**Background**

A sewer contractor drives tunnels through soft, wet ground under towns and lines them with precast concrete segments. Its plant department needs an earth pressure balance tunnelling shield with a built-in segment erector. Four will be built a year. Between drives, each machine stands complete on a flat floor at the depot for training and visits.

**Goals**

- Build a lining 4,050 mm outside, 200 mm thick, in rings 1,000 mm wide.
- Hold the face at 3 bar, pass stones up to 150 mm and advance at 40 mm/min.
- Give at least 14 MN of thrust and 700 kN m at the cutter.
- Pick up segments of up to 1,500 kg from the invert and set them anywhere in the ring. Half a turn may take 30 s.
- On an emergency stop or power cut, shut the soil outlet and hold the segment.
- At the depot, show the control cabinet and the crew's standing places in position.

**Constraints**

- The shaft's entry seal fits a 4.2 m skin.
- The launch shaft allows 9 m overall length. The crane lifts 95 t.
- Each segment carries a lug 40 mm thick. Its hole takes a 40 mm pin and lies 45 mm inside the segment's inner face.
- The contractor's trailing car supplies 200 V three-phase, oil at 140, 210 and 320 bar, grease and soil additive. It carries the pumps and motor starters.
- The erector is worked by one person who sees the segment.
- Price: at most €2.5 million each, without the trailing car.
- The maker is a heavy plate fabricator. Its cutting table takes plates of 2,500 by 1,250 mm. Its only machine for work of full ring size is a grinder that takes at most 0.5 mm off a face.

**Design reasoning**

**What 4.2 m leaves**

The lining's radius is 2,025 mm and the skin's is 2,100, so 75 mm remain for steel and tail gap. I give 40 to the plate and 35 to the gap, which two rows of wire brushes close. As a free ring, the skin buckles at E/4 × (t/R)³ = 52,500 × (40/2,080)³ = 0.37 MPa, or 3.7 bar. A 30 mm plate would reach only 1.6 bar by that measure.

Sixteen bought jacks stand between drum and skin. A 200 mm bore at 32 MPa gives 1,005 kN, so together they push 16 MN. Their stroke is 1,150 mm: 1,000 for a ring and 150 for getting its segments in. After a full shove the last ring ends 550 mm from the tail rim and still covers both brush rows, which end at 540. The jacks sit at radius 1,880, though, and the lining's middle is at 1,925. That 45 mm of eccentricity is the price of centring the barrels between drum and skin, which leaves 58 mm of girder plate on either side of each hole. The eccentricity is more than a sixth of the lining's thickness, so at full thrust the inner edge bears about 17 MPa and the outer edge nothing. Whether the segments stand that must be worked out with the contractor.

**Face and soil**

The pressure on the face is 0.3 MPa × 13.9 m² = 4.2 MN. One 60 mm wall held only at the drum would see 1.24 × 0.3 × (1,660/60)² = 285 MPa, too much for mild steel. I use two 60 mm walls, 230 mm apart, joined by the manhole trunk, stays, pipes and screw casing. Eight gussets back the rear one.

Four 30 kW electric motors turn the cutter. Hydraulic motors would need another pump circuit on the car. At 1.3 rpm, 120 kW gives 880 kN m before losses and about 790 after.

For the soil I compare a screw on a full-length shaft with a ribbon. I choose the ribbon: its front 4 m need no shaft, and the core stays open, 310 mm wide. It rides on three wear strips in the casing. Its turns leave 310 mm between them, and beside the short rear shaft 245 mm remain, so a 150 mm stone passes. The ribbon sweeps 0.217 m² × 0.31 m × 18 rpm = 1.2 m³/min. The face yields 0.56 m³/min at 40 mm/min.

The outlet gate must close without power. Two 50/30 cylinders pull it shut from an accumulator: 2 × 1,257 mm² × 18.5 MPa = 46 kN. Soil at 3 bar on the 500 by 370 outlet presses with 55 kN, and at a friction of 0.5 that resists with 28 kN.

**An erector with a hole in the middle**

An erector arm on a central shaft is the simple choice, but the screw casing slopes at 18° and crosses the tunnel's axis just where the erector has to turn. So the erector is a ring with a 2,340 mm bore, and the casing runs through it.

A bought slewing bearing could carry the ring. The price target speaks against a second one of about 3 m besides the cutter's, and changing a damaged one would mean taking out the whole erector. Eight rollers on eccentric pins run on a 2,780 mm track instead, and each can be set and replaced alone. Six pairs of cam followers hold a flange of wear steel against tilting.

Two 80/45 cylinders move a hanging beam outward by 550 mm. At 14 MPa they push 141 kN and pull 96, far more than a 14.7 kN segment needs, so the structure has to survive the cylinders rather than the segment:

- With the gripper 22.5° from the crown, its push runs straight into one of the two lowest rollers. That one carries 141 kN plus its share of about 36 kN of ring weight, 36 / (2 cos 22.5°) = 19 kN, so 160 kN in all. On the S355 track that makes a contact pressure of about 810 MPa. The steel begins to yield at about 600, so the cylinders' full push may mark the track; a segment's own weight won't. Their full pull on a stuck segment could mark it too. Before release a valve must limit the cylinders to 6.8 MPa both ways, a push of about 69 kN, or the track must be of harder steel.
- The grip lies up to 1,026 mm behind the rollers. If only the top and bottom followers bear, each takes 141 × 1.026 / 2.83 = 51 kN. With the gripper to one side, four pairs share the load at about 38 kN each, provided that their eccentric collars are set alike.
- The two 120 mm guide rods take 141 × 0.52 / 2 = 37 kN m each, or 216 MPa, and up to 330 at the bolt hole inside their sockets. That leaves out the notch at the hole's edge, where fatigue is still to be calculated.
- The two 100 mm slide bars overhang their bosses by 414 mm to the grip: 70 kN × 0.414 m = 29 kN m, or 297 MPa. Rods and bars are therefore tempered 42CrMo4, with a yield of 550 to 650 MPa at these sizes. S355 would leave the bars almost no margin.

The grip pin reaches from 1,280 to 1,830 mm. The lug of a segment lying on the skin is at 2,060 − 200 − 45 = 1,815. The fork hangs on a spherical bearing, and two small jacks steady the segment. The carriage slides 300 mm to draw it against the last ring.

For turning, the segment at full reach asks for 14.7 kN × 1.98 m = 29 kN m. Beam and carriage add about 10, and the counterweight takes off 6, which leaves 33. Two 200 cm³ motors give 446 N m each. Through 5.5:1 reducers and 17 teeth on 200 that makes 58 kN m before losses; I rate it at 45. At 9°/s half a turn takes 20 s, with time left to creep at the end.

Turning is limited to 200° each way, so I need no rotary oil joint round the screw casing. A spring reel pays two hoses and a cable into a trough on the ring, about 9.5 m over the full travel. The operator works by sight from a pendant, so I save the encoder; a geared limit switch ends the travel.

**Big rings from a small table**

At four machines a year, patterns for castings don't pay. Nearly everything is cut plate, rolled plate or sawn section, in mild steel where stress allows, and that serves the price. Ring faces, flange, gear, the cutter bearing's seat and the outer seal's carrier come in quarters, and the skin in 24 plates. The gear segments are bolted and dowelled, so they can be hardened before fitting and changed later.

The grinder is the hard limit. It takes at most 0.5 mm off a face, and I have no confidence that a weldment of nearly 3 m stays that true, even stress-relieved and straightened. So I leave 5 mm of stock and hire a vertical lathe. Track, flange, the outer seal's carrier, the gear's face and the cutter's head ring go that way. The seats in the welded body, some of them off its axis, are cut by a hired boring and facing machine set up inside it, and both hires belong in the price.

**Getting it together, and apart**

The body is welded and its seats are machined, then jacks, cutter bearing and motors go in. The complete erector enters from the tail; its flange, at radius 1,430, passes the side brackets at 1,433. Followers, rollers and slewing drives follow, and then the casing goes through the ring. The slewing drives come out through the ring's bore, and the screw's bearings and coupling sit under bolted covers.

All supply lines plug into one plate on the casing. For the depot the cabinet stands in the tail, which is exactly where the lining goes. Four bolts and ten plugs free it to ride on the car.

**Check against the brief**

- Skin 4.2 m: missed as drawn, because the depot stands are welded to the skin. They would have to be cut off and their seams ground flush before every drive. Instead the skin must lie loose in the stands, which then need ties against spreading and wider soles against tipping, both to be worked out. Lining: met, with a 35 mm tail gap.
- 3 bar: the skin holds on paper, to 3.7 bar. The front wall is interrupted where the cutter's bearing passes, so the pair's stress has yet to be worked out; then walls and seals are to be tested.
- Stones of 150 mm: met by clearance. Advance: the jacks make 50 mm/min; the screw's filling is to be tested.
- Thrust: met, 16 MN for 14. Cutter torque: met, 790 kN m for 700.
- Segment of 1,500 kg anywhere in the ring: met on reach, force and torque; how steadily it stands on the gripper at the crown is to be tested. Half a turn: 20 s plus creep, to be tested loaded.
- Stop and power cut: the gate has 46 kN against about 30 with its seal; brakes and check valves hold the segment. To be tested. A stone caught in the gate would keep it open; a second barrier or a way to clear it must be designed.
- Lug: the fork opens 42 mm for 40, and its tips end 40 mm beyond the pin, 4.3 mm off the segment's inner face. Tips 4 mm longer would clear it by only 0.3, and cast concrete isn't that true. To be tested. The gap lets the segment rock by about 3° on its pin, which the test at the crown must cover.
- Length: met, 8.1 m of the 9 allowed, from the centre bit's tip to the screw motor.
- Mass: about 80 t estimated for a 95 t crane, to be weighed.
- Supply and one operator: met. Each 30 kW motor draws about 110 A at 200 V through its own 125 A inlet, oil, grease and additive have their couplings, and one person steers by sight from the pendant.
- Depot display: met, but before work the cabinet must come out and, as drawn, the stands be cut off.
- Price: not costed; that must be done against the €2.5 million before release. The rollers, mild steel, cut plate and sight control serve it.
- Cutting table: met. As half rings, the cutter bearing's seat and the outer seal's carrier and shoulder would be 2.8 to 3.3 m across; the largest of their quarters takes about 2,330 by 690 mm. Longer strips, such as the erector's rim and the stands, are sawn from flats. Grinder: the rings are beyond it and go to the hired machines, which are still to be found and priced.
- Guardrails: missed. The deck rails are only 517 mm high. They are handholds, not guardrails, and anyone on the decks needs a harness. The decks must get guardrails 1,100 mm high; to keep these clear of the lining and of a turning segment the decks have to shrink, by how much is to be worked out.

**Low rails and welded stands**

The model that follows still has the low rails and the welded stands. Both hold up its release. So does the lift's force on the track until it is limited or the track is of harder steel.

design.py (build123d, millimetres) builds the pieces and their assembly, and ends with product, the parts list, where each made piece names the folder of its shop programs. Part 1 of 6:

FILE: design.py
"""Earth pressure balance shield of 4.2 m with its ring-type segment erector, on its display stands."""

import functools
import itertools
import math

from build123d import *


# ---- General
AXIS_Z = 2130  # tunnel axis above the plinth; the tail rim is y = 0, the cutter lies toward +y
GAP = 0.1  # fit-up gap of a curved seam; the fitter grinds flame-cut edges to it
GRIND = 0.3
SKIM = 5  # stock on a welded ring's face, for the hired lathe or, in the body, the hired boring and facing machine
EDGE_BREAK = 0.5  # on the cut edges of sheets that a hand meets
LEAD, MOUTH, POINT = 3, 1, 0.6  # lead-in of a rod and of a bore, and the slope of a drill's point
DOWEL_GRIP = 0.02  # a dowel's hole is reamed so much under it
CLEAR = {3: 3.4, 5: 5.5, 12: 13.5, 16: 17.5, 20: 22, 24: 26, 30: 33}  # clearance holes
HEX = {12: (18, 7.5, 10.8), 16: (24, 10, 14.8), 20: (30, 12.5, 18), 24: (36, 15, 21.5), 30: (46, 18.7, 25.6)}  # ISO 4017 and 4032: flats, head, nut
GASKET_T, GASKET_GAP = 3, 2.4  # flat rubber, free and squeezed
GREASE_THREAD = 10  # M10 x 1, DIN 71412
PIPE_THREAD, PIPE_CORE, PIPE_PITCH, PIPE_TAP, PIPE_STUB = 33.25, 30.5, 2.309, 25, 18  # G1, ISO 228

# ---- Skin and girder
SKIN_R, SKIN_T = 2100, 40
TAIL_R = SKIN_R - SKIN_T
COURSE, COURSES, SKIN_PLATES = 1225, 4, 6  # rolled in 24 plates to suit the cutting table
SKIN_L = COURSE * COURSES
SEAL_Y, SEAL_L, SEAL_H, SEALS = (0, 340), 200, 60, 12  # two rows of brush seals
DUCT, TAIL_COURSES, DUCT_PLUG_T = (40, 40, 6), 2, 12  # the tail's seams are ducts that bring grease between the brushes
DUCT_OUT_Y, DUCT_IN_Y, DUCT_HOLE, DUCT_VALVE = 270, 1790, 16, (30, 70, 22)
DRUM_R, DRUM_T, DRUM_Y = 1660, 40, 1780
HAND_HOLE_Y, HAND_HOLE_L, HAND_HOLE_ANGLE = 3330, 140, 6  # for the jacks' hoses
GIRDER_Y, GIRDER_T, SECTORS = (2000, 3200), 50, 8
RIB_Y, RIB_T = 1820, 25
WALL_Y, WALL_T, WALL_STRIP = 3550, 60, 1200  # thrust plate and drive wall
WALL_FRONT = WALL_Y + WALL_T
WALL_GUSSET_IN, BULKHEAD_RIB_T = 1030, 40
BULKHEAD_Y, BULKHEAD_T, BULKHEAD_BORE = 3840, 60, 1550  # the cutter's bearing passes that bore
BULKHEAD_FRONT = BULKHEAD_Y + BULKHEAD_T
MANHOLE_UP, MANHOLE_D, TRUNK_T, MANHOLE_PCD, MANHOLE_BOLTS, LID_D, LID_T = 620, 600, 15, 720, 12, 790, 30
HINGE_X, HINGE_Z, HINGE_ARM_L, HANDLE_X, HANDLE_W, HANDLE_H, HANDLE_D, HANDLE_R = 445, 170, 300, 220, 180, 80, 20, 30
STAY_X, STAY_D, STAY_T = 800, 200, 20
PORTS, PORT_D, PORT_T, COCK_L = [(130, y) for y in (-450, 0, 450)], 50.8, 11, 200  # pipes for soil additive
TOP_CELL, SIDE_CELL = (850, -480), (150, 480)  # earth pressure cells: above the axis, and beside it
CELL_D, CELL_PIPE_T, CELL_BOLT, CELL_FLANGE_T, CELL_BACK = 100, 20, 95, 15, 80
GREASE_ANGLE, GREASE_WAY, UNION_WAY, GREASE_R = -15, 10, 33, {"inner seal": 1130, "teeth": 1200, "raceway": 1440, "outer seal": 1537}
DISTRIBUTOR_AT, DISTRIBUTOR_BOLT, DISTRIBUTOR_W, DISTRIBUTOR_H = (470, -520), 90, 100, 90
DRAIN_R, DRAIN_ANGLE = (1320, 1600), 5  # inside and outside the bearing, for spent grease and what leaks past the seals
POST_X, POST_Y, POST_W, POST_D, POST_T = 535, 2750, 240, 300, 16
POST_GAP = 2 * POST_X - POST_W
POST_BOLT_Z, ACCUMULATOR_UP = 100, 700
ACCUMULATOR_D, ACCUMULATOR_L, ACCUMULATOR_AT = 222, 570, (-150, 135)  # beside and behind its bolts
CROSS_BEAM_DOWN, STAND_BOLT_X = 950, 275
VALVE_BOX, VALVE_BOX_UP, VALVE_DOOR, VALVE_DOOR_UP = (490, 340, 200), 25, (240, 170, 15), 90  # up from the cross beam's middle
HEADER_D, HEADER_L, HEADER_UP, HEADER_OUT, HEADER_LEG_X = 34, 330, 310, 175, 100
BANK_UP, BANK_PITCH, BANK_REACH, BANK_OUT, BANK_TAIL = 250, 130, (290, 275, 215), 90, 72  # the additive valves, from the middle of the right post
BANK_LEGS, BANK_TEE, BANK_FOOT, BANK_PLATE, BANK_PLATE_DOWN = (130, 60), 90, 230, (340, 165, 20), 100
BANK_BOLTS_DOWN = 150
SADDLE_S, SADDLE_H, SADDLE_T = -3070, 800, 40

# ---- Shield jacks
JACKS, JACK_R, JACK_STROKE = 16, 1880, 1150
JACK_TUBE, JACK_BORE, JACK_ROD, JACK_BASE, JACK_PISTON, JACK_GLAND = 240, 200, 160, 120, 150, 190
SHOE_Y, SHOE_T, SHOE_IN, SHOE_OUT, SHOE_ANGLE = 1700, 80, 1810, 2015, 21
JACK_HEAD, SHOE_BOLT, PAD_T = (200, 300, 40), 120, 15
SHOE_BACK = WALL_Y - SHOE_Y - PAD_T - SHOE_T  # from the jack's base
BALL_D, BALL_AT, BALL_OUT, BALL_BOSS, SHOE_SWING = 140, SHOE_BACK - 90, 45, 180, 2  # the shoe's ball seat
BALL_PIN, BALL_SLOT, SHOE_SPIN = (30, 170), (38, 31), 0.3  # a pin through the ball stands in slots of the seat: the shoe swings, but can't spin
JACK_KEY = 50  # a square bar in the barrel keeps the rod from turning
SENSOR_AT, SENSOR_SEAT, SENSOR_THREAD, SENSOR_L, SENSORS = 105, 117, 24, 50, 4  # stroke sensors
JACK_FLANGE_T, JACK_BOLT, JACK_EAR = 30, (-120, 130), 35  # bolts inboard of the shoe, where a socket reaches them
SELECTOR_Y, SELECTOR_BOLT, SELECTOR_W, SELECTOR_H = 3200, 70, 50, 110  # one valve for each jack

# ---- Rollers
TRACK_R, ROLLER_D, ROLLER_W, ROLLERS, TRACK_PLAY = 1390, 220, 90, 8, 0.2
ROLLER_R = TRACK_R + TRACK_PLAY + ROLLER_D / 2
BEARING_BORE, BEARING_OD, BEARING_W = 60, 95, 46  # NNF 5012
ROLLER_BORE, AXLE_SEAT = BEARING_OD - 0.04, BEARING_BORE + 0.02  # P7 for the outer ring, which turns under its load; m5 for the inner, which the cheeks also hold
AXLE_END, AXLE_SOCKET, AXLE_THROW = 50, 27, 1.5  # an eccentric pin, turned by a hexagon key, sets the roller 1.5 in or out
CHEEK_W, CHEEK_T, CHEEK_IN, CHEEK_NOTCH = 340, 30, 1400, (130, 1615)
AXLE_LOCK, AXLE_LOCK_L = 16, 60  # the set screw that keeps the pin's setting
AXLE_L, AXLE_END_L, AXLE_PLAY = 2 * BEARING_W - 0.2, CHEEK_T - 1, 0.08
CHEEK_BOLT, SPACER_D, SPACER_T = (1600, 125), 64, 18
SEAT_IN, SEAT_T = 1500, 60
SEAT_Y = DRUM_Y + 2 * CHEEK_T + 2 * BEARING_W
SIDE_ANGLES, STRUT_ANGLES = (0, 45, 315, 180), (140, 220)
SIDE_Y, SIDE_T, SIDE_IN, SIDE_HOLE = 1830, 50, 1433, (1610, 30)
SIDE_OUTLINE = [(SIDE_IN, 68), (1520, 85), (DRUM_R, 140)]  # radius, half width
STRUT_W, STRUT_T = 60, 100
TRIANGLE, TRIANGLE_W, TRIANGLE_T = [(1440, 10), (1410, -340), (1675, -315)], 32, 30  # outward along its strut, and beside it
BLOCK_Y = SIDE_Y + SIDE_T
BLOCK_IN, BLOCK_OUT, BLOCK_WEB, BLOCK_FOOT, BLOCK_L, BLOCK_T, BLOCK_BOLT_R, BLOCK_TAP = 1436, 1620, 36, 60, 295, 80, (1528, 1578), 34
FOLLOWER_D, FOLLOWER_W, FOLLOWER_STUD, FOLLOWER_STUD_L, FOLLOWER_THREAD_L = 90, 35, 30, 63, 32  # KRE 90
ECCENTRIC_D, ECCENTRIC_L, ECCENTRIC_THROW = 35, 29, 1.5  # its collar, which sets the roller to the thrust flange

# ---- Ring
TURN, SWING = 200, 3  # each way: of the ring, and of the fork on its ball
RING_Y, RING_W, TRACK_W, RIM_T, RING_BORE_R, FACE_T = 1800, 300, 225, 50, 1170, 65 - SKIM
RIM_IN = TRACK_R + SKIM - RIM_T
FLANGE_R, FLANGE_Y, FLANGE_T = 1430, 2040, 60 - 2 * SKIM  # thrust flange
FOLLOWER_AT = [FLANGE_Y + FLANGE_T / 2 + way * ((FLANGE_T + FOLLOWER_D) / 2 + TRACK_PLAY) - BLOCK_Y for way in (-1, 1)]  # from the bracket's face
TROUGH_R, TROUGH_W, TROUGH_H, TROUGH_T, TROUGH_ARC, TROUGH_GAP = RIM_IN, 120, 45, 6, 172, 45  # the hoses leave at a gap
LAID_R = TROUGH_R + 18  # the middle of the lines that lie in it
HOSE_WAY_D, HOSE_WAY_ANGLE = 48, -37.5  # through gear and face
MODULE, RING_TEETH, PINION_TEETH, GEAR_W, BACKLASH = 12, 200, 17, 100, 1.2
GEAR_Y, GEAR_OUT, GEAR_BOLT_R, GEAR_BOLTS = RING_Y + FACE_T, 1340, 1285, 48
GEAR_DOWEL, GEAR_DOWEL_ANGLE = (20, 60), 22.5
QUARTERS = 4  # face, flange, gear, the cutter bearing's seat and the outer seal's carrier are cut in quarters to suit the cutting table
BRACKET_Y, BRACKET_T, BRACKET_W, BRACKET_IN = 2260, 40, 400, 900
PINION_R = MODULE * (RING_TEETH - PINION_TEETH) / 2
PINION_Y, PINION_W, PINION_HUB, PINION_HUB_L, PINION_BORE, KEY_W, KEY_H, KEY_R = GEAR_Y + 5, 110, 120, 10, 80, 22, 5.4, 0.6
KEYWAY_W = KEY_W + 0.12  # DIN 6885, D10
SHAFT_END = PINION_Y - PINION_HUB_L + 1 - BRACKET_Y  # from the bracket; the washer clamps the pinion, not the shaft
SLEW_ANGLES = (153, 207)
REEL_ANGLE, REEL_R, REEL_D, REEL_CORE, REEL_WOUND = 90, 1700, 500, 260, 400  # between two jacks, outside the trough and in its plane
REEL_WALLS, REEL_WALL_T, REEL_LINES = (2, 46, 90, 108), 4, (26, 70, 101)  # a bay for each line, from the trough's rear edge
REEL_L, REEL_FOOT, REEL_BOLT_X, REEL_BOLT_Y, REEL_PORT = 255, (250, 240, 30), (-210, -100), 85, (-160, 35, 180)
REEL_Y = RING_Y + RING_W
REEL_WAY, REEL_WAY_ANGLE = (REEL_Y - 20 - DRUM_Y, REEL_Y + REEL_L - DRUM_Y), 9.5  # its window, half in each of two drum plates
REEL_FEED_Y, REEL_FEED_ANGLE = 2580, 132  # where its lines reach the drum
SLEW_PILOT, SLEW_PCD, SLEW_BOLTS, SLEW_FLANGE_T = 200, 290, 12, 25
GUSSET_IN, GUSSET_L, GUSSET_T = 1300, 300, 30
WASHER_D, WASHER_T = 116, 12
LOCK_WASHER = (30.7, 21.4, 3.4)  # DIN 25201, M20
WEIGHT_OUT, WEIGHT_ANGLE, WEIGHT_T, WEIGHT_BOLT_R, WEIGHT_BOLT_ANGLES = 1380, 88, 80, 1240, (-30, -15, 15, 30)

# ---- Lift; x counts outward from the axis toward the gripper
GUIDE_SIDE, GUIDE_Y, GUIDE_D, GUIDE_L, GUIDE_PLAY = 1100, 1350, 120, 1560, 0.08
SLEEVE_D, SLEEVE_T, SLEEVE_TOP, SLEEVE_L = 200, 32, -420, 740
BUSH_OD, BUSH_L, BUSH_FLANGE, BUSH_FLANGE_T, WIPER_OD, WIPER_T, PRESS = 140, 130, 160, 10, 130, 7, 0.1
BUSH_EASE = 0.2  # a bush is bored so much over its rod, and closes by half of that when pressed in
ARM_X, ARM_T, ARM_W, ARM_CORNER, ARM_EAR = (-420, -70, 280), 40, 270, 20, (290, 70)
WEB_H = ARM_X[1] - ARM_X[0] - ARM_T
GUIDE_BOX, GUIDE_PORT, GUIDE_PORT_AT = (250, 250, 10), 30, 85  # a grease gun reaches the sleeve's nipple through the port
SLEEVE_GREASE = ARM_X[0] + ARM_T / 2 + GUIDE_PORT_AT - SLEEVE_TOP
HOOD, HOOD_L, HOOD_CAP_T, HOOD_FLANGE, HOOD_FLANGE_T, HOOD_BOLT = (150, 150, 4), 545, 6, 250, 12, 105  # over the rod's upper end
HOOD_X = ARM_X[0] - ARM_T / 2
WEB_SIDE, WEB_T, WEB_L, WEB_BOLT = GUIDE_SIDE + GUIDE_BOX[1] / 2, 30, RING_Y - GUIDE_Y - GUIDE_BOX[0] / 2, 130
SOLENOIDS, CHECKS = (220, 120), (100, 70)  # width and height of the valve blocks inside the webs
LIFT_SIDE, LIFT_STROKE, LIFT_OUT, LIFT_CLOSED = 880, 550, 150, 790
ARCH_X, ARCH_FROM, ARCH_TO, ARCH_TAIL = 1040, 850, -130, 70  # the hoses from ring to beam, with slack for the lift's stroke
LUG_H, LUG_R, LUG_T, LUG_GAP, PIN_D = 45, 40, 30, 42, 40
CLEVIS_W = LUG_GAP + 2 * LUG_T
PIN_PLAY, PIN_HEAD, PIN_HEAD_T, PIN_L, CLIP_GROOVE, CLIP_T, CLIP_SLOT, CLIP_AT = 0.1, 52, 8, 110, 37.5, 1.75, 1.85, 102.4  # DIN 471
EYE_R, EYE_W = 38, 40
LIFT_X = ARM_X[0] + ARM_T / 2 + LUG_H
CAP_X = LIFT_X + LIFT_CLOSED + LIFT_OUT + LUG_H
CAP_T, CAP_W = 30, 240
BEAM_TOP = CAP_X + CAP_T
BEAM_INNER = [(BEAM_TOP, 775), (760, 775), (985, 465)]
BEAM_OUTER = [(BEAM_TOP, 1240), (740, 1240), (1320, 465)]
BEAM_T, BEAM_GAP, STRIP_INSET, STRIP_R = 15, 160, 20, 60
BEAM_Y = GUIDE_Y - BEAM_GAP / 2 - BEAM_T
SOCKET_X, SOCKET_L, SOCKET_D, SOCKET_T, SOCKET_BOLT = 540, 180, 160, 28, 45
SHOULDER_L = 10  # behind the bore of a socket or boss; the rod stops on it
ROD_BOLT_HOLE, BAR_BOLT_HOLE = 24.5, 16.5  # close clearance

# ---- Slide and gripper
BAR_X, BAR_SIDE, BAR_D, BAR_Y, BAR_L, BAR_PLAY, BAR_TAP = 1090, 350, 100, 716, 780, 0.08, 45  # the overhung bars bear the lift's full force
BOSS_D, BOSS_T, BOSS_L, BOSS_BOLT = 135, 25, 252, 25
BOSS_Y = BAR_Y + BAR_L - BOSS_L
HUB_Y, HUB_L, HUB_D, HUB_T, SLIDE_BUSH_OD, SLIDE_BUSH_L = 720, 220, 150, 20, 115, 60
GRIP_Y = HUB_Y + HUB_L / 2
YOKE_R, YOKE_T, YOKE_Y, YOKE_HOLE = 95, 30, (740, 890), 87
SLIDE_X, SLIDE_STROKE, SLIDE_BOLT, SLIDE_HOLE = 1080, 300, 48, 80
SLIDE_CLOSED = BEAM_Y - (YOKE_Y[0] + YOKE_T + LUG_H) - SLIDE_STROKE
SOLE_X, SOLE_T, SOLE_L = BAR_X + YOKE_R, 30, 840
STEADY_STROKE, STEADY_BOLT = 80, 42
STEADY_BALL, STEADY_BALL_AT, STEADY_PAD_D, STEADY_L, PAD_SWING = 28, 176, 84, 200, 15
SWIVEL_OD, SWIVEL_BALL, SWIVEL_W, SWIVEL_COLLAR, SWIVEL_L = 62, 53, 22, 46, 40  # GE 40 LO
SWIVEL_SEAT = SWIVEL_OD + 0.03  # room for retaining compound
SWIVEL_X = SOLE_X + SOLE_T + LUG_H
GRIP_X, FORK_T, FORK_EYE, FORK_NECK, FORK_SHOULDER, FORK_WEB = 1430, 150, 36, 55, 90, 118
FORK_TAIL, FORK_TIP, FORK_FLARE, FORK_MOUTH = 69, 40, 22, 66
TAIL_SLOT = (FORK_EYE + 9, FORK_T + 9)  # in the sole: it stops the fork's tail just beyond its swing
GRIP_HANDLE, GRIP_PIN_L, GRIP_TAPER, KEEPER_AT, KEEPER_D, KEEPER_HOLE, KEEPER_OUT = 50, 145, (10, 30), 108, 8, 8.5, 52

# ---- Conveyor; s counts along its axis toward the rear from above the tail rim, up across it
SLOPE, CONVEYOR_Z = 18, 2710
CASING_R, CASING_T, INLET_S, OUTLET_S, FLANGE_S = 330, 15, -4300, -500, 675
INLET_MITRE = 40  # the mouth lies open upward, as a hopper for what the scoops drop
OUTLET = (-90, 280, 90)  # from, to, angle
WEAR_STRIP, WEAR_ANGLES = (8, 50), (245, 270, 295)  # the ribbon rides on these
STRAP_X, STRAP_W, STRAP_T, STRAP_S, STRAP_L = 160, 40, 10, (-1960, -2400), (210, 110)
STUB_S, STUB_ANGLE, STUB_D, STUB_L = -1750, -8, 30, 280
CASING_FLANGE_D, CASING_FLANGE_T, CASING_PCD, FLANGE_BOLTS = 760, 40, 710, 24
END_WALL_S = FLANGE_S + CASING_FLANGE_T + GASKET_GAP
HOUSING_S, HOUSING_L, HOUSING_R = END_WALL_S + CASING_FLANGE_T, 365, 316
MID_FLANGE_D, MID_FLANGE_T, MID_PCD = 730, 30, 680
MID_WALL_S = HOUSING_S + HOUSING_L + MID_FLANGE_T
NECK_S, NECK_L, NECK_R = MID_WALL_S + MID_FLANGE_T, 560, 286
BAND_S, BAND_D, BAND_T = 1470, 640, 25
END_FLANGE_D, END_FLANGE_BORE, END_PCD = 600, 360, 540
REDUCER_S, REDUCER_L = NECK_S + NECK_L + MID_FLANGE_T, 300
LEAK_ANGLE, LEAK_S, LEAK_R, LEAK_D = 162, 255, (185, 245), 80  # the head of the motor's leak oil elbow, from the reducer's back
BAND_EAR, BAND_EAR_T, BAND_EAR_ANGLES = [(NECK_R - 50, 150), (400, 70)], 40, (-7, 187)  # outward, half width
COVER_T, COVER_FROM, COVER_LAP, COVER_BOLT, SIDE_COVER_ANGLE = 12, 25, 36, 18, 30  # a cover laps over its window; its bolts stand so far from its edges
BEARING_BAYS, COUPLING_BAYS = [COVER_FROM], [COVER_FROM, BAND_S + BAND_T + 12 - NECK_S]  # where the covers begin
BEARING_COVER, COUPLING_COVER = (315, 52), (220, 42)  # length, and the angle of the one underneath
BEARING_RIB, COUPLING_RIB, HOUSING_RIB_T = (30, 40), (25, 25), 15  # angle from below, height
SHAFT_D, SHAFT_S, SHAFT_L, SHAFT_PLAY, COLLAR_D, COLLAR_L = 140, -330, 1785, 0.08, 200, 100
COUPLING_S, COUPLING_L = 1285, 360
DRIVE_CLIP_AT, DRIVE_PIN_L = COLLAR_D / 2 + 0.2, 216  # through the shaft and its collar or coupling, with a circlip at each end
UNIT_D, UNIT_PCD, UNIT_T, UNIT_L, UNIT_TAP, UNIT_BODY, UNIT_PILOT, UNIT_NIPPLE, INSERT_AT = 340, 290, 25, 90, 24, 236, 8, 55, 4  # flanged bearings
LIP_OD, LIP_T, SEAL_SLEEVE_D, SEAL_SLEEVE_L, SEAL_LEAD = 200, 15, 170, 80, (2, 8)  # shaft seal and its track
COLLAR_S = HOUSING_S + UNIT_L
SHAFT_PINS = [s + COLLAR_L / 2 for s in (COLLAR_S, COUPLING_S)]
RIBBON_R, RIBBON_W, RIBBON_T, RIBBON_PITCH, RIBBON_TURNS, RIBBONS, RIBBON_END = 230, 150, 80, 390, 3, 4, 270  # right hand, ending over the outlet
SPOKE_BAR_T, SPOKE_BAR_ANGLE, SPOKE_BARS = 60, 60, 4
CHUTE_X, CHUTE_T, CHUTE_BACK_T, CHUTE_TOP, CHUTE_S = 300, 20, 40, -135, (330, -170, -440)
FRAME_UP, FRAME_T, FRAME_W, FRAME_END, OUTLET_W = -400, 25, 660, -450, 500
GATE_SPACER, GATE_LEDGE = (16, 28), (90, 15)  # bright flats; the gate lies on the ledges, 3 below the frame
FENCE_W, SEAL_GROOVE, SEAL_ROOF_T, GATE_SEAL_W, GATE_SQUEEZE, GATE_BEVEL = 20, 23, 10, 20, 4, (6, 18)
GATE_T, GATE_W, GATE_REAR, GATE_STROKE, GATE_CLOSED, GATE_X, GATE_UP, EAR_X, EAR_TOP = 25, 622, 320, 400, 700, 375, -415, 420, -360
CROSSHEAD_T, CROSSHEAD_FLANGE_L = 40, 300
LEDGE_UP = FRAME_UP - FRAME_T - GATE_SPACER[1]
CHUTE_UNDER = LEDGE_UP - GATE_LEDGE[1]  # back plate, ledges and crosshead lie flush
GATE_TOP = LEDGE_UP + GAP + GATE_T
CROSSHEAD_S = CHUTE_S[0] - 2 * LUG_H - GATE_CLOSED - CROSSHEAD_T

# ---- Cutter
CUTTER_MODULE, CUTTER_TEETH, CUTTER_PINION, CUTTER_ANGLES = 16, 150, 18, (60, 120, 240, 300)
MOTOR_R = CUTTER_MODULE * (CUTTER_TEETH - CUTTER_PINION) / 2
MOTOR_PILOT, MOTOR_PCD, MOTOR_BOLTS, MOTOR_FLANGE_T = 330, 440, 12, 30
RACE_R, RACE_OUT, RACE_W, RACE_BOLT_R, RACE_BOLTS, RACE_BOLT = 1340, 1520, 200, (1280, 1440), 24, 30
RACE_SEAT_IN, RACE_SEAT_OUT, RACE_SEAT_T, RACE_PILOT = 1360, 1530 - SKIM, 30 - SKIM, 8
RACE_Y = WALL_FRONT + RACE_SEAT_T
HEAD_WASHER, HEAD_DOWEL, HEAD_DOWEL_IN = (56, 31, 5), (40, 120), 50
CORD_R, CORD_D, CORD_GROOVE = (1242, 1318), 6, (7.4, 4.8)  # O-rings shut the head's bolt holes off from the bearing
HEAD_RING_IN, HEAD_RING_T, HEAD_LEAD, SPOKES = 1185, 155 - SKIM, (4.5, 7.5), 6
LIP_H, LIP_W, LIP_SQUEEZE, LIP_SHOULDER, LIP_FEED = 20, 50, 3.5, 10, 16  # grease enters between the first two lips
INNER_SEAT, OUTER_SEAT, SHOULDER_RING = (1090 + SKIM, HEAD_RING_IN - LIP_H), (RACE_R + LIP_H, 1645 - SKIM), (50, 15)
CARRIER_BOLT_R, CARRIER_BOLTS, CARRIER_TAP, CARRIER_PORT_R = 1595, 24, 34, 1430
CLAMP_W, CLAMP_T, CLAMP_BOLT_R, CLAMP_BOLTS, CLAMP_TAP, LABYRINTH = 87, 25, (1130, 1395), 16, 24, 3
HEAD_Y, HEAD_D, HEAD_RIM_T, HUB_FLATS = SKIN_L + 30, 300, 50, 800
LEG, SPOKE, LEG_R = (150, 250, 16), (400, HEAD_D, 25), 1265
LEG_Y = RACE_Y + RACE_W + HEAD_RING_T
MIXER_R, MIXER_D, MIXER_L = 1650, 120, 850  # bars behind three spokes stir the chamber
SCOOP_R, SCOOP, SCOOP_L = 1890, (300, 150, 25), 1000  # channels behind the other three sweep its floor and carry the soil up over the screw's mouth
BIT_R, BIT_STEP, BITS = 545, 282, 6  # the outermost bit cuts 9 beyond the skin
FISHTAIL = (760, 380, 60)

# ---- Decks
DECK_Z, DECK_IN, DECK_OUT, DECK_Y, DECK_L, DECK_T, DECK_BOX = 2440, 390, 1153, -200, 700, 5, (60, 60, 4)
PIPE_D, PIPE_T, RAIL_H, HOOP_X, HOOP_R, STILE_R = 34, 4, 500, (560, 1000), 100, 55
STILE_X, STILE_Y = DECK_OUT + PIPE_D / 2, (DECK_Y + PIPE_D / 2, 250)
HOOP_Y = (STILE_Y[0], DECK_Y + DECK_L - PIPE_D / 2)
RUNG_Z, RUNG_D = (2070, 1800), 22
STEP_Z, STEP_L, STEP_BOX, BRACE = 1560, 335, (40, 40, 3), (215, 440, 50, 10)  # brace: reach, rise, width, thickness
HANGER_TOP, HANGER_OUT, HANGER_PLATE, HANGER_LAP = (2690, 2740), 525, 20, 45  # the rear one laps down over the deck's end
HANGER_Y = (DECK_Y - HANGER_PLATE / 2, 440)
KNEE = (90, 200)
BEACON_AT, BEACON_PLATE, BEACON_D, BEACON_H = (-1020, -280), 160, 130, 200

# ---- Inlet plate, on top of the casing; x away from the casing, y across
INLET_AT, INLET_ANGLE, INLET_X, INLET_W, INLET_T = 250, 125, (250, 820), 620, 20
POWER_INLETS, POWER_FLANGE, POWER_HOLE, POWER_SCREW, POWER_TAIL = [(650, y) for y in (-225, -75, 75, 225)], (130, 8), 90, 52, 100  # IEC 60309, 125 A
COUPLINGS = {"additive": (530, -225), "screw out": (530, -135), "screw back": (530, -45), "tail grease": (530, 45), "140 bar": (530, 135), "320 bar": (530, 225),
             "drive grease": (430, 45), "return": (430, 225), "screw drain": (340, 270)}
SUPPLY_AT, SIGNAL_AT, PLUG_THREAD, HOSE_TAIL = (430, -225), (340, -270), 25, 40
INLET_WAYS, INLET_WAY_D, DECK_STOP_AT = [(375, -135), (375, -45), (400, 135), (335, 165)], 32, (770, 0)

# ---- Cabinet; x from its middle, y from its front, z from its floor
CAB_AT, CAB_W, CAB_D, CAB_H, CAB_T, CAB_BEND = (75, -600, 340), 490, 1100, 1200, 3, 3
FRONT_LEG, REAR_LEG, LAP, PANEL_T = 190, 400, 24, 2
PANEL_SCREW_Z = (60, 600, 1140)
BASE_BOX = (50, 100, 5)
FOOT_Y, FOOT_T, FOOT_W = 270, 50, (450, 280)  # between the rows of brushes; its width above and below
FOOT_SOLE, FOOT_SOLE_ANGLE, FOOT_BOLT, FOOT_TAP = (130, 15), 10, (3.5, 48), 19  # four bolts free the cabinet from the tail
DESK_Z, DESK_H, DESK_D = 525, 115, 440
DOOR_Z, DOOR, DOOR_T, WINDOW, WINDOW_R, GASKET_W, PANE_T, DOOR_SCREW = 960, (470, 470), 12, (420, 415), 50, 16, 3, 218
EDGE_METER, DISPLAY, COUNTER, METER_DEPTH = (34, 70), (116, 66), (50, 30), 70
EDGE_METERS = [(x, 1085) for x in (-150, -80, -35, 10, 80, 150)]
DISPLAYS = [(-113, 982), (44, 982)]
COUNTERS = [(150, 1005), (150, 960), *((x, z) for x in (-122, -44, 60, 150) for z in (875, 815))]
PANEL_HOLE, PANEL_THREAD = 22.3, 22
BUTTONS = [(x, y) for x in (-180, -110, -40, 30, 100) for y in (-340, -240)]
STOP_AT = (185, -290)
SOCKETS, PLUG_L, SOCKET_THREAD = [(x, z) for z in (1100, 1020) for x in (-120, -40, 40, 120)] + [(x, 940) for x in (40, 120)], 70, 23  # every lead leaves by a plug
HOOK_AT, HOOK_L, HOOK_TIP, HOOK_D, HOOK_R = (950, 1000), 75, 18, 8, 12  # on the left wall
PENDANT, PENDANT_EYE = (90, 360, 64), 32
DESK_WAY = (0, 580, 60)  # hole for the desk's wires
HATCH_Y, HATCH_WAY, HATCH_SCREW = -240, (410, 300), (220, 165)  # under the desk, to reach the buttons
NUT_PLATE, NUT_PLATE_T = 20, 6  # welded behind the sheet, which is too thin for a thread
CHASSIS_X, CHASSIS_Y, CHASSIS_W, CHASSIS_T = -150, 445, 460, 6
EARTH_AT, EARTH_T = [(-190, 400), (-190, 780)], 0.8  # for the supply's earth core and the power supply's case
DEVICES = {"Breaker": (-130, 1050, 75, 130, 70), "Contactor": (0, 1050, 90, 80, 90), "Safety relay": (130, 1050, 45, 100, 115), "Power supply": (0, 880, 215, 115, 30),
           "Controller": (0, 700, 240, 100, 80), "Terminal rail": (0, 300, 340, 45, 45)}  # along, up, length, width, height
BOARD_AT, BOARD, BOARD_HOLES, STANDOFF = (0, 500), (160, 100, 1.6), (150, 90), 10
CHANNEL_X, COIL_TERMINAL_Y = [-56 + 8.5 * k for k in range(15)], 32  # the board's outputs

# ---- Stands and side frame
STAND_Z, STAND_Y, STAND_L, STAND_W, STAND_T, STAND_SOLE, STAND_POST, STAND_POSTS = 400, -100, 4800, 450, 40, 12, (100, 100, 8), 4
STAND_X = math.sqrt(SKIN_R**2 - (AXIS_Z - STAND_Z) ** 2) + GAP
STAND_H, STAND_SOLE_W = STAND_Z - STAND_T - STAND_SOLE, STAND_W / 2 + STAND_T
ANCHORS = (400, 2000, 2800, 4400)  # along a stand
RACK_X, RACK_Y, RACK_PITCH, RACKS, RACK_W, RACK_H, RACK_KNEE, RACK_LEAN, RACK_BOX = 1985, -675, 1225, 4, 435, 1280, 410, 20, (50, 50, 3)
RACK_RAIL, RACK_BOARD = (120, 50, 3), (880, 3)

# ---- Frames
BASE = (Align.CENTER, Align.CENTER, Align.MIN)
FLIP = Rot(180, 0, 0)
CONVEYOR = Pos(0, 0, CONVEYOR_Z) * Rot(90 - SLOPE, 0, 0)
CABINET = Pos(*CAB_AT)


def frame(x, z, origin=(0, 0, 0)):
    return Location(Plane(origin, x_dir=x, z_dir=z))


def station(y, angle=0):
    """Across the tunnel at y: x points outward at that angle from the crown, z forward."""
    return frame((0, 0, 1), (0, 1, 0), (0, y, AXIS_Z)) * Rot(0, 0, angle)


def erector(x, side, y):
    """On the erector: x toward the gripper, z forward."""
    return station(y, 180) * Pos(x, side)


def conveyor(s, x=0, up=0):
    return CONVEYOR * Pos(x, up, s)


def upright(side, y):
    """A standing plane at y: x outward on that side, y up."""
    return frame((side, 0, 0), (0, -side, 0), (0, y, 0))


def polar(r, angle):
    return r * math.cos(math.radians(angle)), r * math.sin(math.radians(angle))


def spaced(count, first=0.0):
    return [first + 360 * k / count for k in range(count)]


def circle_of(r, count, first=0.5):
    """Points on a circle; the first lies that share of a step from x."""
    return [polar(r, a) for a in spaced(count, first * 360 / count)]


def corners(x, y):
    return [(a * x, b * y) for a in (-1, 1) for b in (-1, 1)]


def mirrored(half):
    return half + [(x, -y) for x, y in reversed(half)]


def axis_up(y):
    """Height of the conveyor's axis above the tunnel's at y."""
    return CONVEYOR_Z - AXIS_Z - y * math.tan(math.radians(SLOPE))


# ---- Shared features
def sector(inner, outer, angle):
    with BuildSketch() as face:
        with BuildLine():
            near, far = (CenterArc((0, 0), r, -angle / 2, angle) for r in (inner, outer))
            Line(near @ 0, far @ 0)
            Line(near @ 1, far @ 1)
        make_face()
    return face.sketch


def against_drum(points):
    """That outline, trimmed to the drum's bore."""
    with BuildSketch() as face:
        Polygon(*points, align=None)
        add(sector(100, DRUM_R - GAP, 90), mode=Mode.INTERSECT)
    return face.sketch


def casing_way(thickness):
    """The opening that the sloping casing needs in an upright plate; x is up."""
    lean = math.radians(SLOPE)
    shift = thickness / 2 * math.tan(lean)
    with BuildSketch() as face:
        with Locations((-shift, 0), (shift, 0)):
            Ellipse((CASING_R + GAP) / math.cos(lean), CASING_R + GAP)
        Rectangle(2 * shift, 2 * (CASING_R + GAP))
    return face.sketch


def holes(d, points):
    """Through holes along z in the piece that is being built."""
    with Locations(*points):
        Cylinder(d / 2, 3000, mode=Mode.SUBTRACT)


def cross_hole(d, at, along="x", length=3000):
    with Locations(Location(at, (0, 90, 0) if along == "x" else (90, 0, 0))):
        Cylinder(d / 2, length, mode=Mode.SUBTRACT)


def turned(profile, axis=Axis.Z, arc=360):
    """A body of revolution from (radius, length) points; an arc lies evenly about x."""
    with BuildPart() as body:
        with BuildSketch(Plane.XY if axis == Axis.X else Plane.XZ.rotated((0, 0, -arc / 2 if arc < 360 else 0))):
            Polygon(*[p[::-1] if axis == Axis.X else p for p in profile], align=None)
        revolve(axis=axis, revolution_arc=arc)
    return body.part


def band(inner, outer, start, end):
    return [(inner, start), (outer, start), (outer, end), (inner, end)]


def steps(*rounds):
    """The profile of a solid of (diameter, from, to) steps."""
    return [(0, rounds[0][1]), *(p for d, a, b in rounds for p in ((d / 2, a), (d / 2, b))), (0, rounds[-1][2])]


def rolled(inner, thickness, width, angle):
    with BuildPart() as shell:
        extrude(sector(inner, inner + thickness, angle), amount=width)
    return shell.part


def pipe(d, bore, length):
    with BuildPart() as length_of_pipe:
        with BuildSketch():
            Circle(d / 2)
            if bore:
                Circle(bore / 2, mode=Mode.SUBTRACT)
        extrude(amount=length)
    return length_of_pipe.part


def led_rod(d, length, lead=(LEAD, LEAD)):
    """A rod with a lead-in at each end, so deep and so long."""
    r, (deep, long) = d / 2, lead
    return turned([(0, 0), (r - deep, 0), (r, long), (r, length - long), (r - deep, length), (0, length)])


def seat(d, depth, lead):
    """A bore up from z = 0, with a lead-in. An end with that chamfer stops on its coned floor at that depth."""
    straight = depth - POINT * lead
    return turned([(0, 0), (d / 2 + MOUTH, 0), (d / 2, MOUTH), (d / 2, straight), (0, straight + POINT * d / 2)])


def flat(w, h, length):
    with BuildPart() as bar:
        Box(w, h, length, align=BASE)
    return bar.part


def deburred(blank):
    """That flat piece with its outline broken on both sides."""
    with BuildPart() as plate:
        add(blank)
        sides = plate.faces().filter_by(Plane.XY).sort_by(Axis.Z)
        chamfer(sides[0].outer_wire().edges() + sides[-1].outer_wire().edges(), EDGE_BREAK)
    return plate.part


def hollow(section, length, start=0.0, end=0.0):
    """A length of box section; its ends may be mitred."""
    w, h, wall = section
    with BuildPart() as tube:
        with BuildSketch(Plane.XY.offset(-w)):
            RectangleRounded(w, h, 1.5 * wall)
            RectangleRounded(w - 2 * wall, h - 2 * wall, 0.5 * wall, mode=Mode.SUBTRACT)
        extrude(amount=length + 2 * w)
        split(bisect_by=Plane.XY.rotated((0, -start, 0)), keep=Keep.TOP)
        split(bisect_by=Plane((0, 0, length), z_dir=Plane.XY.rotated((0, -end, 0)).z_dir), keep=Keep.BOTTOM)
    return tube.part


def bends_of(points, radius):
    """For each corner of a bent bar: where its arc starts and ends, and the angle that it turns to the left."""
    out = []
    for a, b, c in zip(*([Vector(p) for p in points[k:]] for k in range(3))):
        before, after = (b - a).normalized(), (c - b).normalized()
        turn = math.atan2(before.cross(after).Z, before.dot(after))
        back = radius * math.tan(abs(turn) / 2)
        out.append((b - before * back, b + after * back, math.degrees(turn)))
    return out


def bent(points, radius, section):
    with BuildPart() as bar:
        with BuildLine() as path:
            here = Vector(points[0])
            for start, end, turn in bends_of(points, radius):
                if (start - here).length > 0.01:
                    Line(here, start)
                RadiusArc(start, end, -math.copysign(radius, turn))
                here = end
            Line(here, points[-1])
        with BuildSketch(Plane(points[0], x_dir=(0, 0, 1), z_dir=Vector(points[1]) - Vector(points[0]))):
            add(section)
        sweep(path=path.wire())
    return bar.part


def inset(points, by):
    """That line, moved to its left."""
    ways = [(Vector(b) - Vector(a)).normalized() for a, b in zip(points, points[1:])]
    lefts = [Vector(-w.Y, w.X) for w in (ways[0], *ways, ways[-1])]
    return [tuple(Vector(p) + (a + b) * (by / (1 + a.dot(b))))[:2] for p, a, b in zip(points, lefts, lefts[1:])]


def flank(module, teeth, r, thin):
    """Half the angle of an involute tooth of 20 degrees at that radius; thin comes off its thickness."""
    pitch = module * teeth / 2
    involute = lambda a: math.tan(a) - a
    base = pitch * math.cos(math.radians(20))
    return math.degrees((math.pi * module / 2 - thin) / (2 * pitch) + involute(math.radians(20)) - involute(math.acos(min(base / r, 1))))


def inner_teeth(module, teeth):
    """The outline of an internal gear's opening, with a gap on x."""
    radii = [(module * (teeth / 2 + k), thin * module) for k, thin in ((-1, 0), (0, 0), (1.05, 0), (1.2, 0.15), (1.25, 0.45))]  # the last two round the root
    half = [(r, flank(module, teeth, r, thin - BACKLASH / 2)) for r, thin in radii]
    return [polar(r, a + b) for a in spaced(teeth) for r, b in [(r, -b) for r, b in half] + half[::-1]]


def pinion_gap(module, teeth):
    """One side of a pinion's gap, from the tip down to the base circle, as (radius, angle from the gap's middle)."""
    base = module * teeth / 2 * math.cos(math.radians(20))
    radii = (module * (teeth / 2 + 1), module * (teeth / 2 + 0.5), module * teeth / 2, (module * teeth / 2 + base) / 2, base)
    return [(r, 180 / teeth - flank(module, teeth, r, BACKLASH / 2)) for r in radii]


def pinion_root(module, teeth):
    """The radii at which a gap's full round root begins and at which it is deepest."""
    root, half = module * (teeth / 2 - 1.25) - 1, math.radians(pinion_gap(module, teeth)[-1][1])
    return root * math.cos(half) / (1 - math.sin(half)), root


def pinion_outline(module, teeth):
    """A pinion with a tooth on x."""
    side, (foot, root) = pinion_gap(module, teeth), pinion_root(module, teeth)
    half = side[-1][1]
    with BuildSketch() as face:
        with BuildLine():
            for a in spaced(teeth, 180 / teeth):
                for way in (-1, 1):
                    points = [polar(r, a + way * b) for r, b in side]
                    ThreePointArc(*points[:3])
                    ThreePointArc(*points[2:])
                    Line(points[-1], polar(foot, a + way * half))
                ThreePointArc(polar(foot, a - half), polar(root, a), polar(foot, a + half))
                RadiusArc(polar(side[0][0], a + side[0][1]), polar(side[0][0], a + 360 / teeth - side[0][1]), -side[0][0])
        make_face()
    return face.sketch


def barrel(tube, bore, rod, start, base, room, gland):
    """A cylinder's barrel along x."""
    a, b, c = start + base, start + base + room, start + base + room + gland
    return turned([(0, start), (tube / 2, start), (tube / 2, c), (rod / 2 + 0.05, c), (rod / 2 + 0.05, b), (bore / 2, b), (bore / 2, a), (0, a)], Axis.X)


def ram(bore, rod, start, piston, end):
    """Its piston and rod."""
    return turned(steps((bore - 0.1, start, start + piston), (rod, start + piston, end)), Axis.X)


def eye(x, way):
    with BuildPart() as end:
        with BuildSketch():
            with Locations((x, 0)):
                Circle(EYE_R)
            with Locations((x + way * LUG_H / 2, 0)):
                Rectangle(LUG_H, 1.2 * EYE_R)
        extrude(amount=EYE_W / 2, both=True)
        holes(PIN_D + 0.1, [(x, 0)])
    return end.part


def channel_shell(leg, height):
    """A sheet folded to a U of the cabinet's width, open toward +y."""
    with BuildPart() as shell:
        with BuildSketch() as plan:
            Rectangle(CAB_W, leg, align=(Align.CENTER, Align.MIN))
            fillet(plan.vertices().group_by(Axis.Y)[0], CAB_BEND + CAB_T)
            with Locations((0, CAB_T + leg)):
                RectangleRounded(CAB_W - 2 * CAB_T, 2 * leg, CAB_BEND, mode=Mode.SUBTRACT)
        extrude(amount=height)
    return shell.part


# ---- Skin and girder
def make_skin_plate():
    return rolled(TAIL_R, SKIN_T, COURSE, 360 / SKIN_PLATES)


TAIL_PLATE_ANGLE = 360 / SKIN_PLATES - 2 * math.degrees(math.atan2(DUCT[1] / 2 + GAP, TAIL_R + 1.5 * DUCT[2]))
HAND_HOLE = (HAND_HOLE_Y - DRUM_Y, HAND_HOLE_Y + HAND_HOLE_L - DRUM_Y)


def make_tail_plate():
    return rolled(TAIL_R, SKIN_T, COURSE, TAIL_PLATE_ANGLE)


FOOT_ANGLE = -math.degrees(math.asin(CAB_AT[0] / TAIL_R))  # from the invert


def foot_bolts(r):
    """Where the bolts of the cabinet's foot stand about its middle, their z pointing to the tunnel's axis."""
    return [Rot(0, 0, angle) * Pos(r, 0, z) * Rot(0, -90, 0) for angle, z in corners(*FOOT_BOLT)]


def make_invert_plate():
    with BuildPart() as plate:
        add(make_tail_plate())
        with Locations(*[Pos(0, 0, FOOT_Y) * Rot(0, 0, FOOT_ANGLE) * at for at in foot_bolts(TAIL_R - GAP)]):
            add(blind_thread(12, FOOT_TAP, 1.8), mode=Mode.SUBTRACT)
    return plate.part


def make_grease_duct():
    with BuildPart() as duct:
        add(hollow(DUCT, TAIL_COURSES * COURSE))
        for y in (DUCT_OUT_Y, DUCT_IN_Y):
            cross_hole(DUCT_HOLE, (-DUCT[0] / 2, 0, y), "x", DUCT[0])
    return duct.part


def make_duct_plug():
    w, h, wall = DUCT
    with BuildPart() as plug:
        with BuildSketch():
            RectangleRounded(w - 2 * (wall + GAP), h - 2 * (wall + GAP), wall / 2)
        extrude(amount=DUCT_PLUG_T)
    return plug.part


def make_drum_plate():
    with BuildPart() as plate:
        add(turned(band(DRUM_R, DRUM_R + DRUM_T, 0, WALL_Y - DRUM_Y), arc=360 / JACKS))
        with BuildSketch(Plane.XY.offset(HAND_HOLE[0])):
            add(sector(DRUM_R - 10, TAIL_R, HAND_HOLE_ANGLE))
        extrude(amount=HAND_HOLE_L, mode=Mode.SUBTRACT)
        for way in (-1, 1):
            cross_hole(12, (DRUM_R, 0, SELECTOR_Y - DRUM_Y + way * SELECTOR_BOLT))
    return plate.part


def reel_plate(edge):
    """A drum plate with half of the reel's window in that edge."""
    with BuildPart() as plate:
        add(make_drum_plate())
        with BuildSketch(Plane.XY.offset(REEL_WAY[0])):
            add(sector(DRUM_R - 10, TAIL_R, 2 * REEL_WAY_ANGLE), rotation=edge * 180 / JACKS)
        extrude(amount=REEL_WAY[1] - REEL_WAY[0], mode=Mode.SUBTRACT)
    return plate.part


def make_upper_reel_plate():
    return reel_plate(1)


def make_lower_reel_plate():
    return reel_plate(-1)


JACK_PAIR = [-180 / JACKS, 180 / JACKS]
JACK_BOLTS = [(JACK_R + JACK_BOLT[0], way * JACK_BOLT[1]) for way in (-1, 1)]


def make_girder_plate():
    with BuildPart() as plate:
        extrude(sector(DRUM_R + DRUM_T + GAP, TAIL_R - GAP, 360 / SECTORS), amount=GIRDER_T)
        holes(JACK_TUBE + 3, [polar(JACK_R, angle) for angle in JACK_PAIR])
        holes(24, [Vector(at).rotate(Axis.Z, angle) for angle in JACK_PAIR for at in JACK_BOLTS])
    return plate.part


def make_thrust_plate():
    return rolled(DRUM_R, TAIL_R - GAP - DRUM_R, WALL_T, 360 / SECTORS)


def make_girder_rib():
    return flat(TAIL_R - DRUM_R - DRUM_T - 2 * GAP, GIRDER_Y[0] - RIB_Y, RIB_T)


def wall_plate(start, end):
    """The part of the drive wall above the axis that lies between two lines beside it."""
    with BuildPart() as plate:
        with BuildSketch():
            add(sector(1, DRUM_R - GAP, 200))
            Circle(2)
            Polygon((0, start), (2 * DRUM_R, start), (2 * DRUM_R, end), (0, end), align=None, mode=Mode.INTERSECT)
        extrude(amount=WALL_T)
        holes(CLEAR[RACE_BOLT], [(x, y) for x, y in circle_of(RACE_BOLT_R[1], RACE_BOLTS) if x > 0 and start < y < end])
    return plate.part


def make_wall_side(stock=0):
    x, y = polar(MOTOR_R, CUTTER_ANGLES[0])
    with BuildPart() as plate:
        add(wall_plate(WALL_STRIP / 2, DRUM_R))
        holes(MOTOR_PILOT - 2 * stock, [(x, y)])
        holes(24, [(x + u, y + v) for u, v in circle_of(MOTOR_PCD / 2, MOTOR_BOLTS)])
    return plate.part


CELL_PIPE_D = CELL_D + 2 * CELL_PIPE_T
SIDE_CELLS = [(SIDE_CELL[0], way * SIDE_CELL[1]) for way in (-1, 1)]
GREASE_WAYS = {name: polar(r, GREASE_ANGLE) for name, r in GREASE_R.items()}
DRAINS = [polar(r, -DRAIN_ANGLE) for r in DRAIN_R]


def bolt_pair(reach, *points):
    """The two bolts of a foot or flange, about each point."""
    return [(x + way * reach, y) for x, y in points or [(0, 0)] for way in (-1, 1)]


def wall_middle(cells):
    with BuildPart() as plate:
        add(wall_plate(-WALL_STRIP / 2, WALL_STRIP / 2))
        holes(CELL_PIPE_D + 2 * GAP, cells)
        holes(12, bolt_pair(CELL_BOLT, *cells))
        holes(GREASE_WAY, GREASE_WAYS.values())
    return plate.part


def make_wall_top():
    with BuildPart() as plate:
        add(wall_middle([TOP_CELL]))
        holes(MANHOLE_D, [(MANHOLE_UP, 0)])
        holes(20, [(MANHOLE_UP + u, v) for u, v in circle_of(MANHOLE_PCD / 2, MANHOLE_BOLTS)])
        holes(PORT_D + 2 * GAP, PORTS)
        holes(12, bolt_pair(DISTRIBUTOR_BOLT, DISTRIBUTOR_AT))
    return plate.part

def make_wall_bottom():
    with BuildPart() as plate:
        add(wall_middle(SIDE_CELLS))
        with BuildSketch(), Locations((-axis_up(WALL_Y + WALL_T / 2), 0)):
            add(casing_way(WALL_T))
        extrude(amount=WALL_T, mode=Mode.SUBTRACT)
        holes(PIPE_THREAD, DRAINS)
    return plate.part


def gusset(inner):
    with BuildPart() as plate:
        with BuildSketch():
            Polygon((inner, 0), (DRUM_R - GAP, 0), (DRUM_R - GAP, GUSSET_L), (DRUM_R - 40, GUSSET_L), (inner, 40), align=None)
        extrude(amount=GUSSET_T / 2, both=True)
    return plate.part


def make_wall_gusset():
    return gusset(WALL_GUSSET_IN)


def make_bulkhead_rib():
    return flat(TAIL_R - BULKHEAD_BORE - 2 * GAP, BULKHEAD_Y - WALL_FRONT, BULKHEAD_RIB_T)


def make_race_seat():
    """A quarter of the ring that carries the cutter's bearing and centres its pilot. All four are cut alike; the grease holes of two stay blind."""
    with BuildPart() as ring:
        extrude(sector(RACE_SEAT_IN, RACE_SEAT_OUT, 360 / QUARTERS), amount=RACE_SEAT_T)
        holes(CLEAR[RACE_BOLT], circle_of(RACE_BOLT_R[1], RACE_BOLTS))
        holes(GREASE_WAY, [(GREASE_R["raceway"], 0)])
    return ring.part


def bulkhead_half(opening, at, cells):
    with BuildPart() as plate:
        with BuildSketch():
            with BuildLine():
                rim = CenterArc((0, 0), INNER_SEAT[1] + LIP_SHOULDER, -90, 180)
                Line(rim @ 1, rim @ 0)
            make_face()
            with Locations((at, 0)):
                add(opening, mode=Mode.SUBTRACT)
        extrude(amount=BULKHEAD_T)
        holes(CELL_PIPE_D + 2 * GAP, cells)
        holes(UNION_WAY, [GREASE_WAYS["inner seal"]])
    return plate.part


def make_bulkhead_top():
    half = bulkhead_half(Circle(MANHOLE_D / 2), MANHOLE_UP, [TOP_CELL])
    with BuildPart() as plate:
        add(half)
        holes(PORT_D + 2 * GAP, PORTS)
    return plate.part


def make_injection_pipe():
    with BuildPart() as port:
        add(pipe(PORT_D, PORT_D - 2 * PORT_T, BULKHEAD_FRONT - WALL_Y))
        with Locations(FLIP):
            add(blind_thread(PIPE_THREAD, PIPE_TAP, PIPE_THREAD - PIPE_CORE), mode=Mode.SUBTRACT)
    return port.part


def make_cell_pipe():
    return pipe(CELL_PIPE_D, CELL_D, BULKHEAD_FRONT - WALL_Y)


def make_bulkhead_bottom():
    return bulkhead_half(casing_way(BULKHEAD_T), -axis_up(BULKHEAD_Y + BULKHEAD_T / 2), SIDE_CELLS)


def make_bulkhead_sector():
    with BuildPart() as plate:
        extrude(sector(BULKHEAD_BORE, TAIL_R - GAP, 360 / SECTORS), amount=BULKHEAD_T)
        with Locations(*[(*polar(CARRIER_BOLT_R, k * 360 / CARRIER_BOLTS), BULKHEAD_T) for k in (-1, 0, 1)]):
            add(blind_thread(20, CARRIER_TAP), mode=Mode.SUBTRACT)
    return plate.part


def make_manhole_trunk():
    return pipe(MANHOLE_D + 4 * TRUNK_T, MANHOLE_D + 2 * TRUNK_T, BULKHEAD_Y - WALL_FRONT)


def make_bulkhead_stay():
    return pipe(STAY_D, STAY_D - 2 * STAY_T, BULKHEAD_Y - WALL_FRONT)


def make_manhole_lid():
    with BuildPart() as lid:
        Cylinder(LID_D / 2, LID_T, align=BASE)
        holes(CLEAR[20], circle_of(MANHOLE_PCD / 2, MANHOLE_BOLTS))
    return lid.part


HANDLE = [(-HANDLE_W / 2, 0), (-HANDLE_W / 2, HANDLE_H), (HANDLE_W / 2, HANDLE_H), (HANDLE_W / 2, 0)]
HINGE_HOLE = PIN_D + 1  # lets the bolts draw the lid onto its gasket


def make_hinge_arm():
    lid = LUG_H - GASKET_GAP - LID_T
    with BuildPart() as arm:
        with BuildSketch():
            Circle(EYE_R)
            Polygon((-EYE_R, 0), (lid, 0), (lid, HINGE_ARM_L), (-EYE_R, HINGE_ARM_L), align=None)
        extrude(amount=EYE_W / 2, both=True)
        holes(HINGE_HOLE, [(0, 0)])
    return arm.part


def make_lid_handle():
    return bent(HANDLE, HANDLE_R, Circle(HANDLE_D / 2))


POST_ENDS = [math.sqrt((DRUM_R - GAP) ** 2 - (POST_X + way * POST_W / 2) ** 2) for way in (-1, 1)]
POST_L, POST_MITRE = sum(POST_ENDS), math.degrees(math.atan2(POST_ENDS[0] - POST_ENDS[1], POST_W))
POST_BOX = (POST_W, POST_D, POST_T)


def make_post():
    with BuildPart() as post:
        add(hollow(POST_BOX, POST_L, POST_MITRE, -POST_MITRE))
        for middle, way in itertools.product((0, BANK_BOLTS_DOWN, ACCUMULATOR_UP), (-1, 1)):
            cross_hole(12, (0, -POST_D / 2, POST_L / 2 - middle + way * POST_BOLT_Z), "y", 3 * POST_T)
    return post.part


def make_cross_beam():
    with BuildPart() as beam:
        add(hollow(POST_BOX, POST_GAP))
        for way in (-1, 1):
            cross_hole(12, (0, -POST_D / 2, POST_GAP / 2 + way * STAND_BOLT_X), "y", 3 * POST_T)
    return beam.part


def make_saddle_plate():
    with BuildPart() as plate:
        Box(POST_GAP, SADDLE_H, SADDLE_T, align=BASE)
        holes(2 * (CASING_R + GAP), [(0, 0)])
    return plate.part


def make_shoe():
    with BuildPart() as shoe:
        extrude(sector(SHOE_IN, SHOE_OUT, SHOE_ANGLE), amount=SHOE_T)
        with Locations(*[(JACK_R, way * SHOE_BOLT, SHOE_T) for way in (-1, 1)]):
            add(blind_thread(20, 40), mode=Mode.SUBTRACT)
    return shoe.part


def make_shoe_pad():
    return rolled(SHOE_IN, SHOE_OUT - SHOE_IN, PAD_T, SHOE_ANGLE)


def blind_thread(d, depth, pitch=2.5):
    """A tapped hole down from z = 0, with its deeper core hole and the drill's point."""
    core, floor = (d - pitch) / 2, -depth - 8
    return turned([(0, 0), (d / 2, 0), (d / 2, -depth), (core, -depth), (core, floor), (0, floor - POINT * core)])


# ---- Rollers
CHEEK_BOLTS = [(CHEEK_BOLT[0], way * CHEEK_BOLT[1]) for way in (-1, 1)]


def make_roller_cheek():
    with BuildPart() as cheek:
        with BuildSketch():
            add(against_drum(mirrored([(CHEEK_IN, CHEEK_W / 2), (TAIL_R, CHEEK_W / 2)])))
            with Locations((CHEEK_NOTCH[1] + 50, 0)):
                RectangleRounded(100, CHEEK_NOTCH[0], 12, mode=Mode.SUBTRACT)
        extrude(amount=CHEEK_T)
        holes(AXLE_END, [(ROLLER_R, AXLE_THROW)])
        holes(CLEAR[24], CHEEK_BOLTS)
        cross_hole(AXLE_LOCK, (CHEEK_IN, AXLE_THROW, CHEEK_T / 2), "x", 2 * (ROLLER_R - CHEEK_IN))
    return cheek.part


def make_roller_seat():
    with BuildPart() as seat:
        extrude(against_drum(mirrored([(SEAT_IN, CHEEK_W / 2), (TAIL_R, CHEEK_W / 2)])), amount=SEAT_T)
        holes(24, CHEEK_BOLTS)
    return seat.part
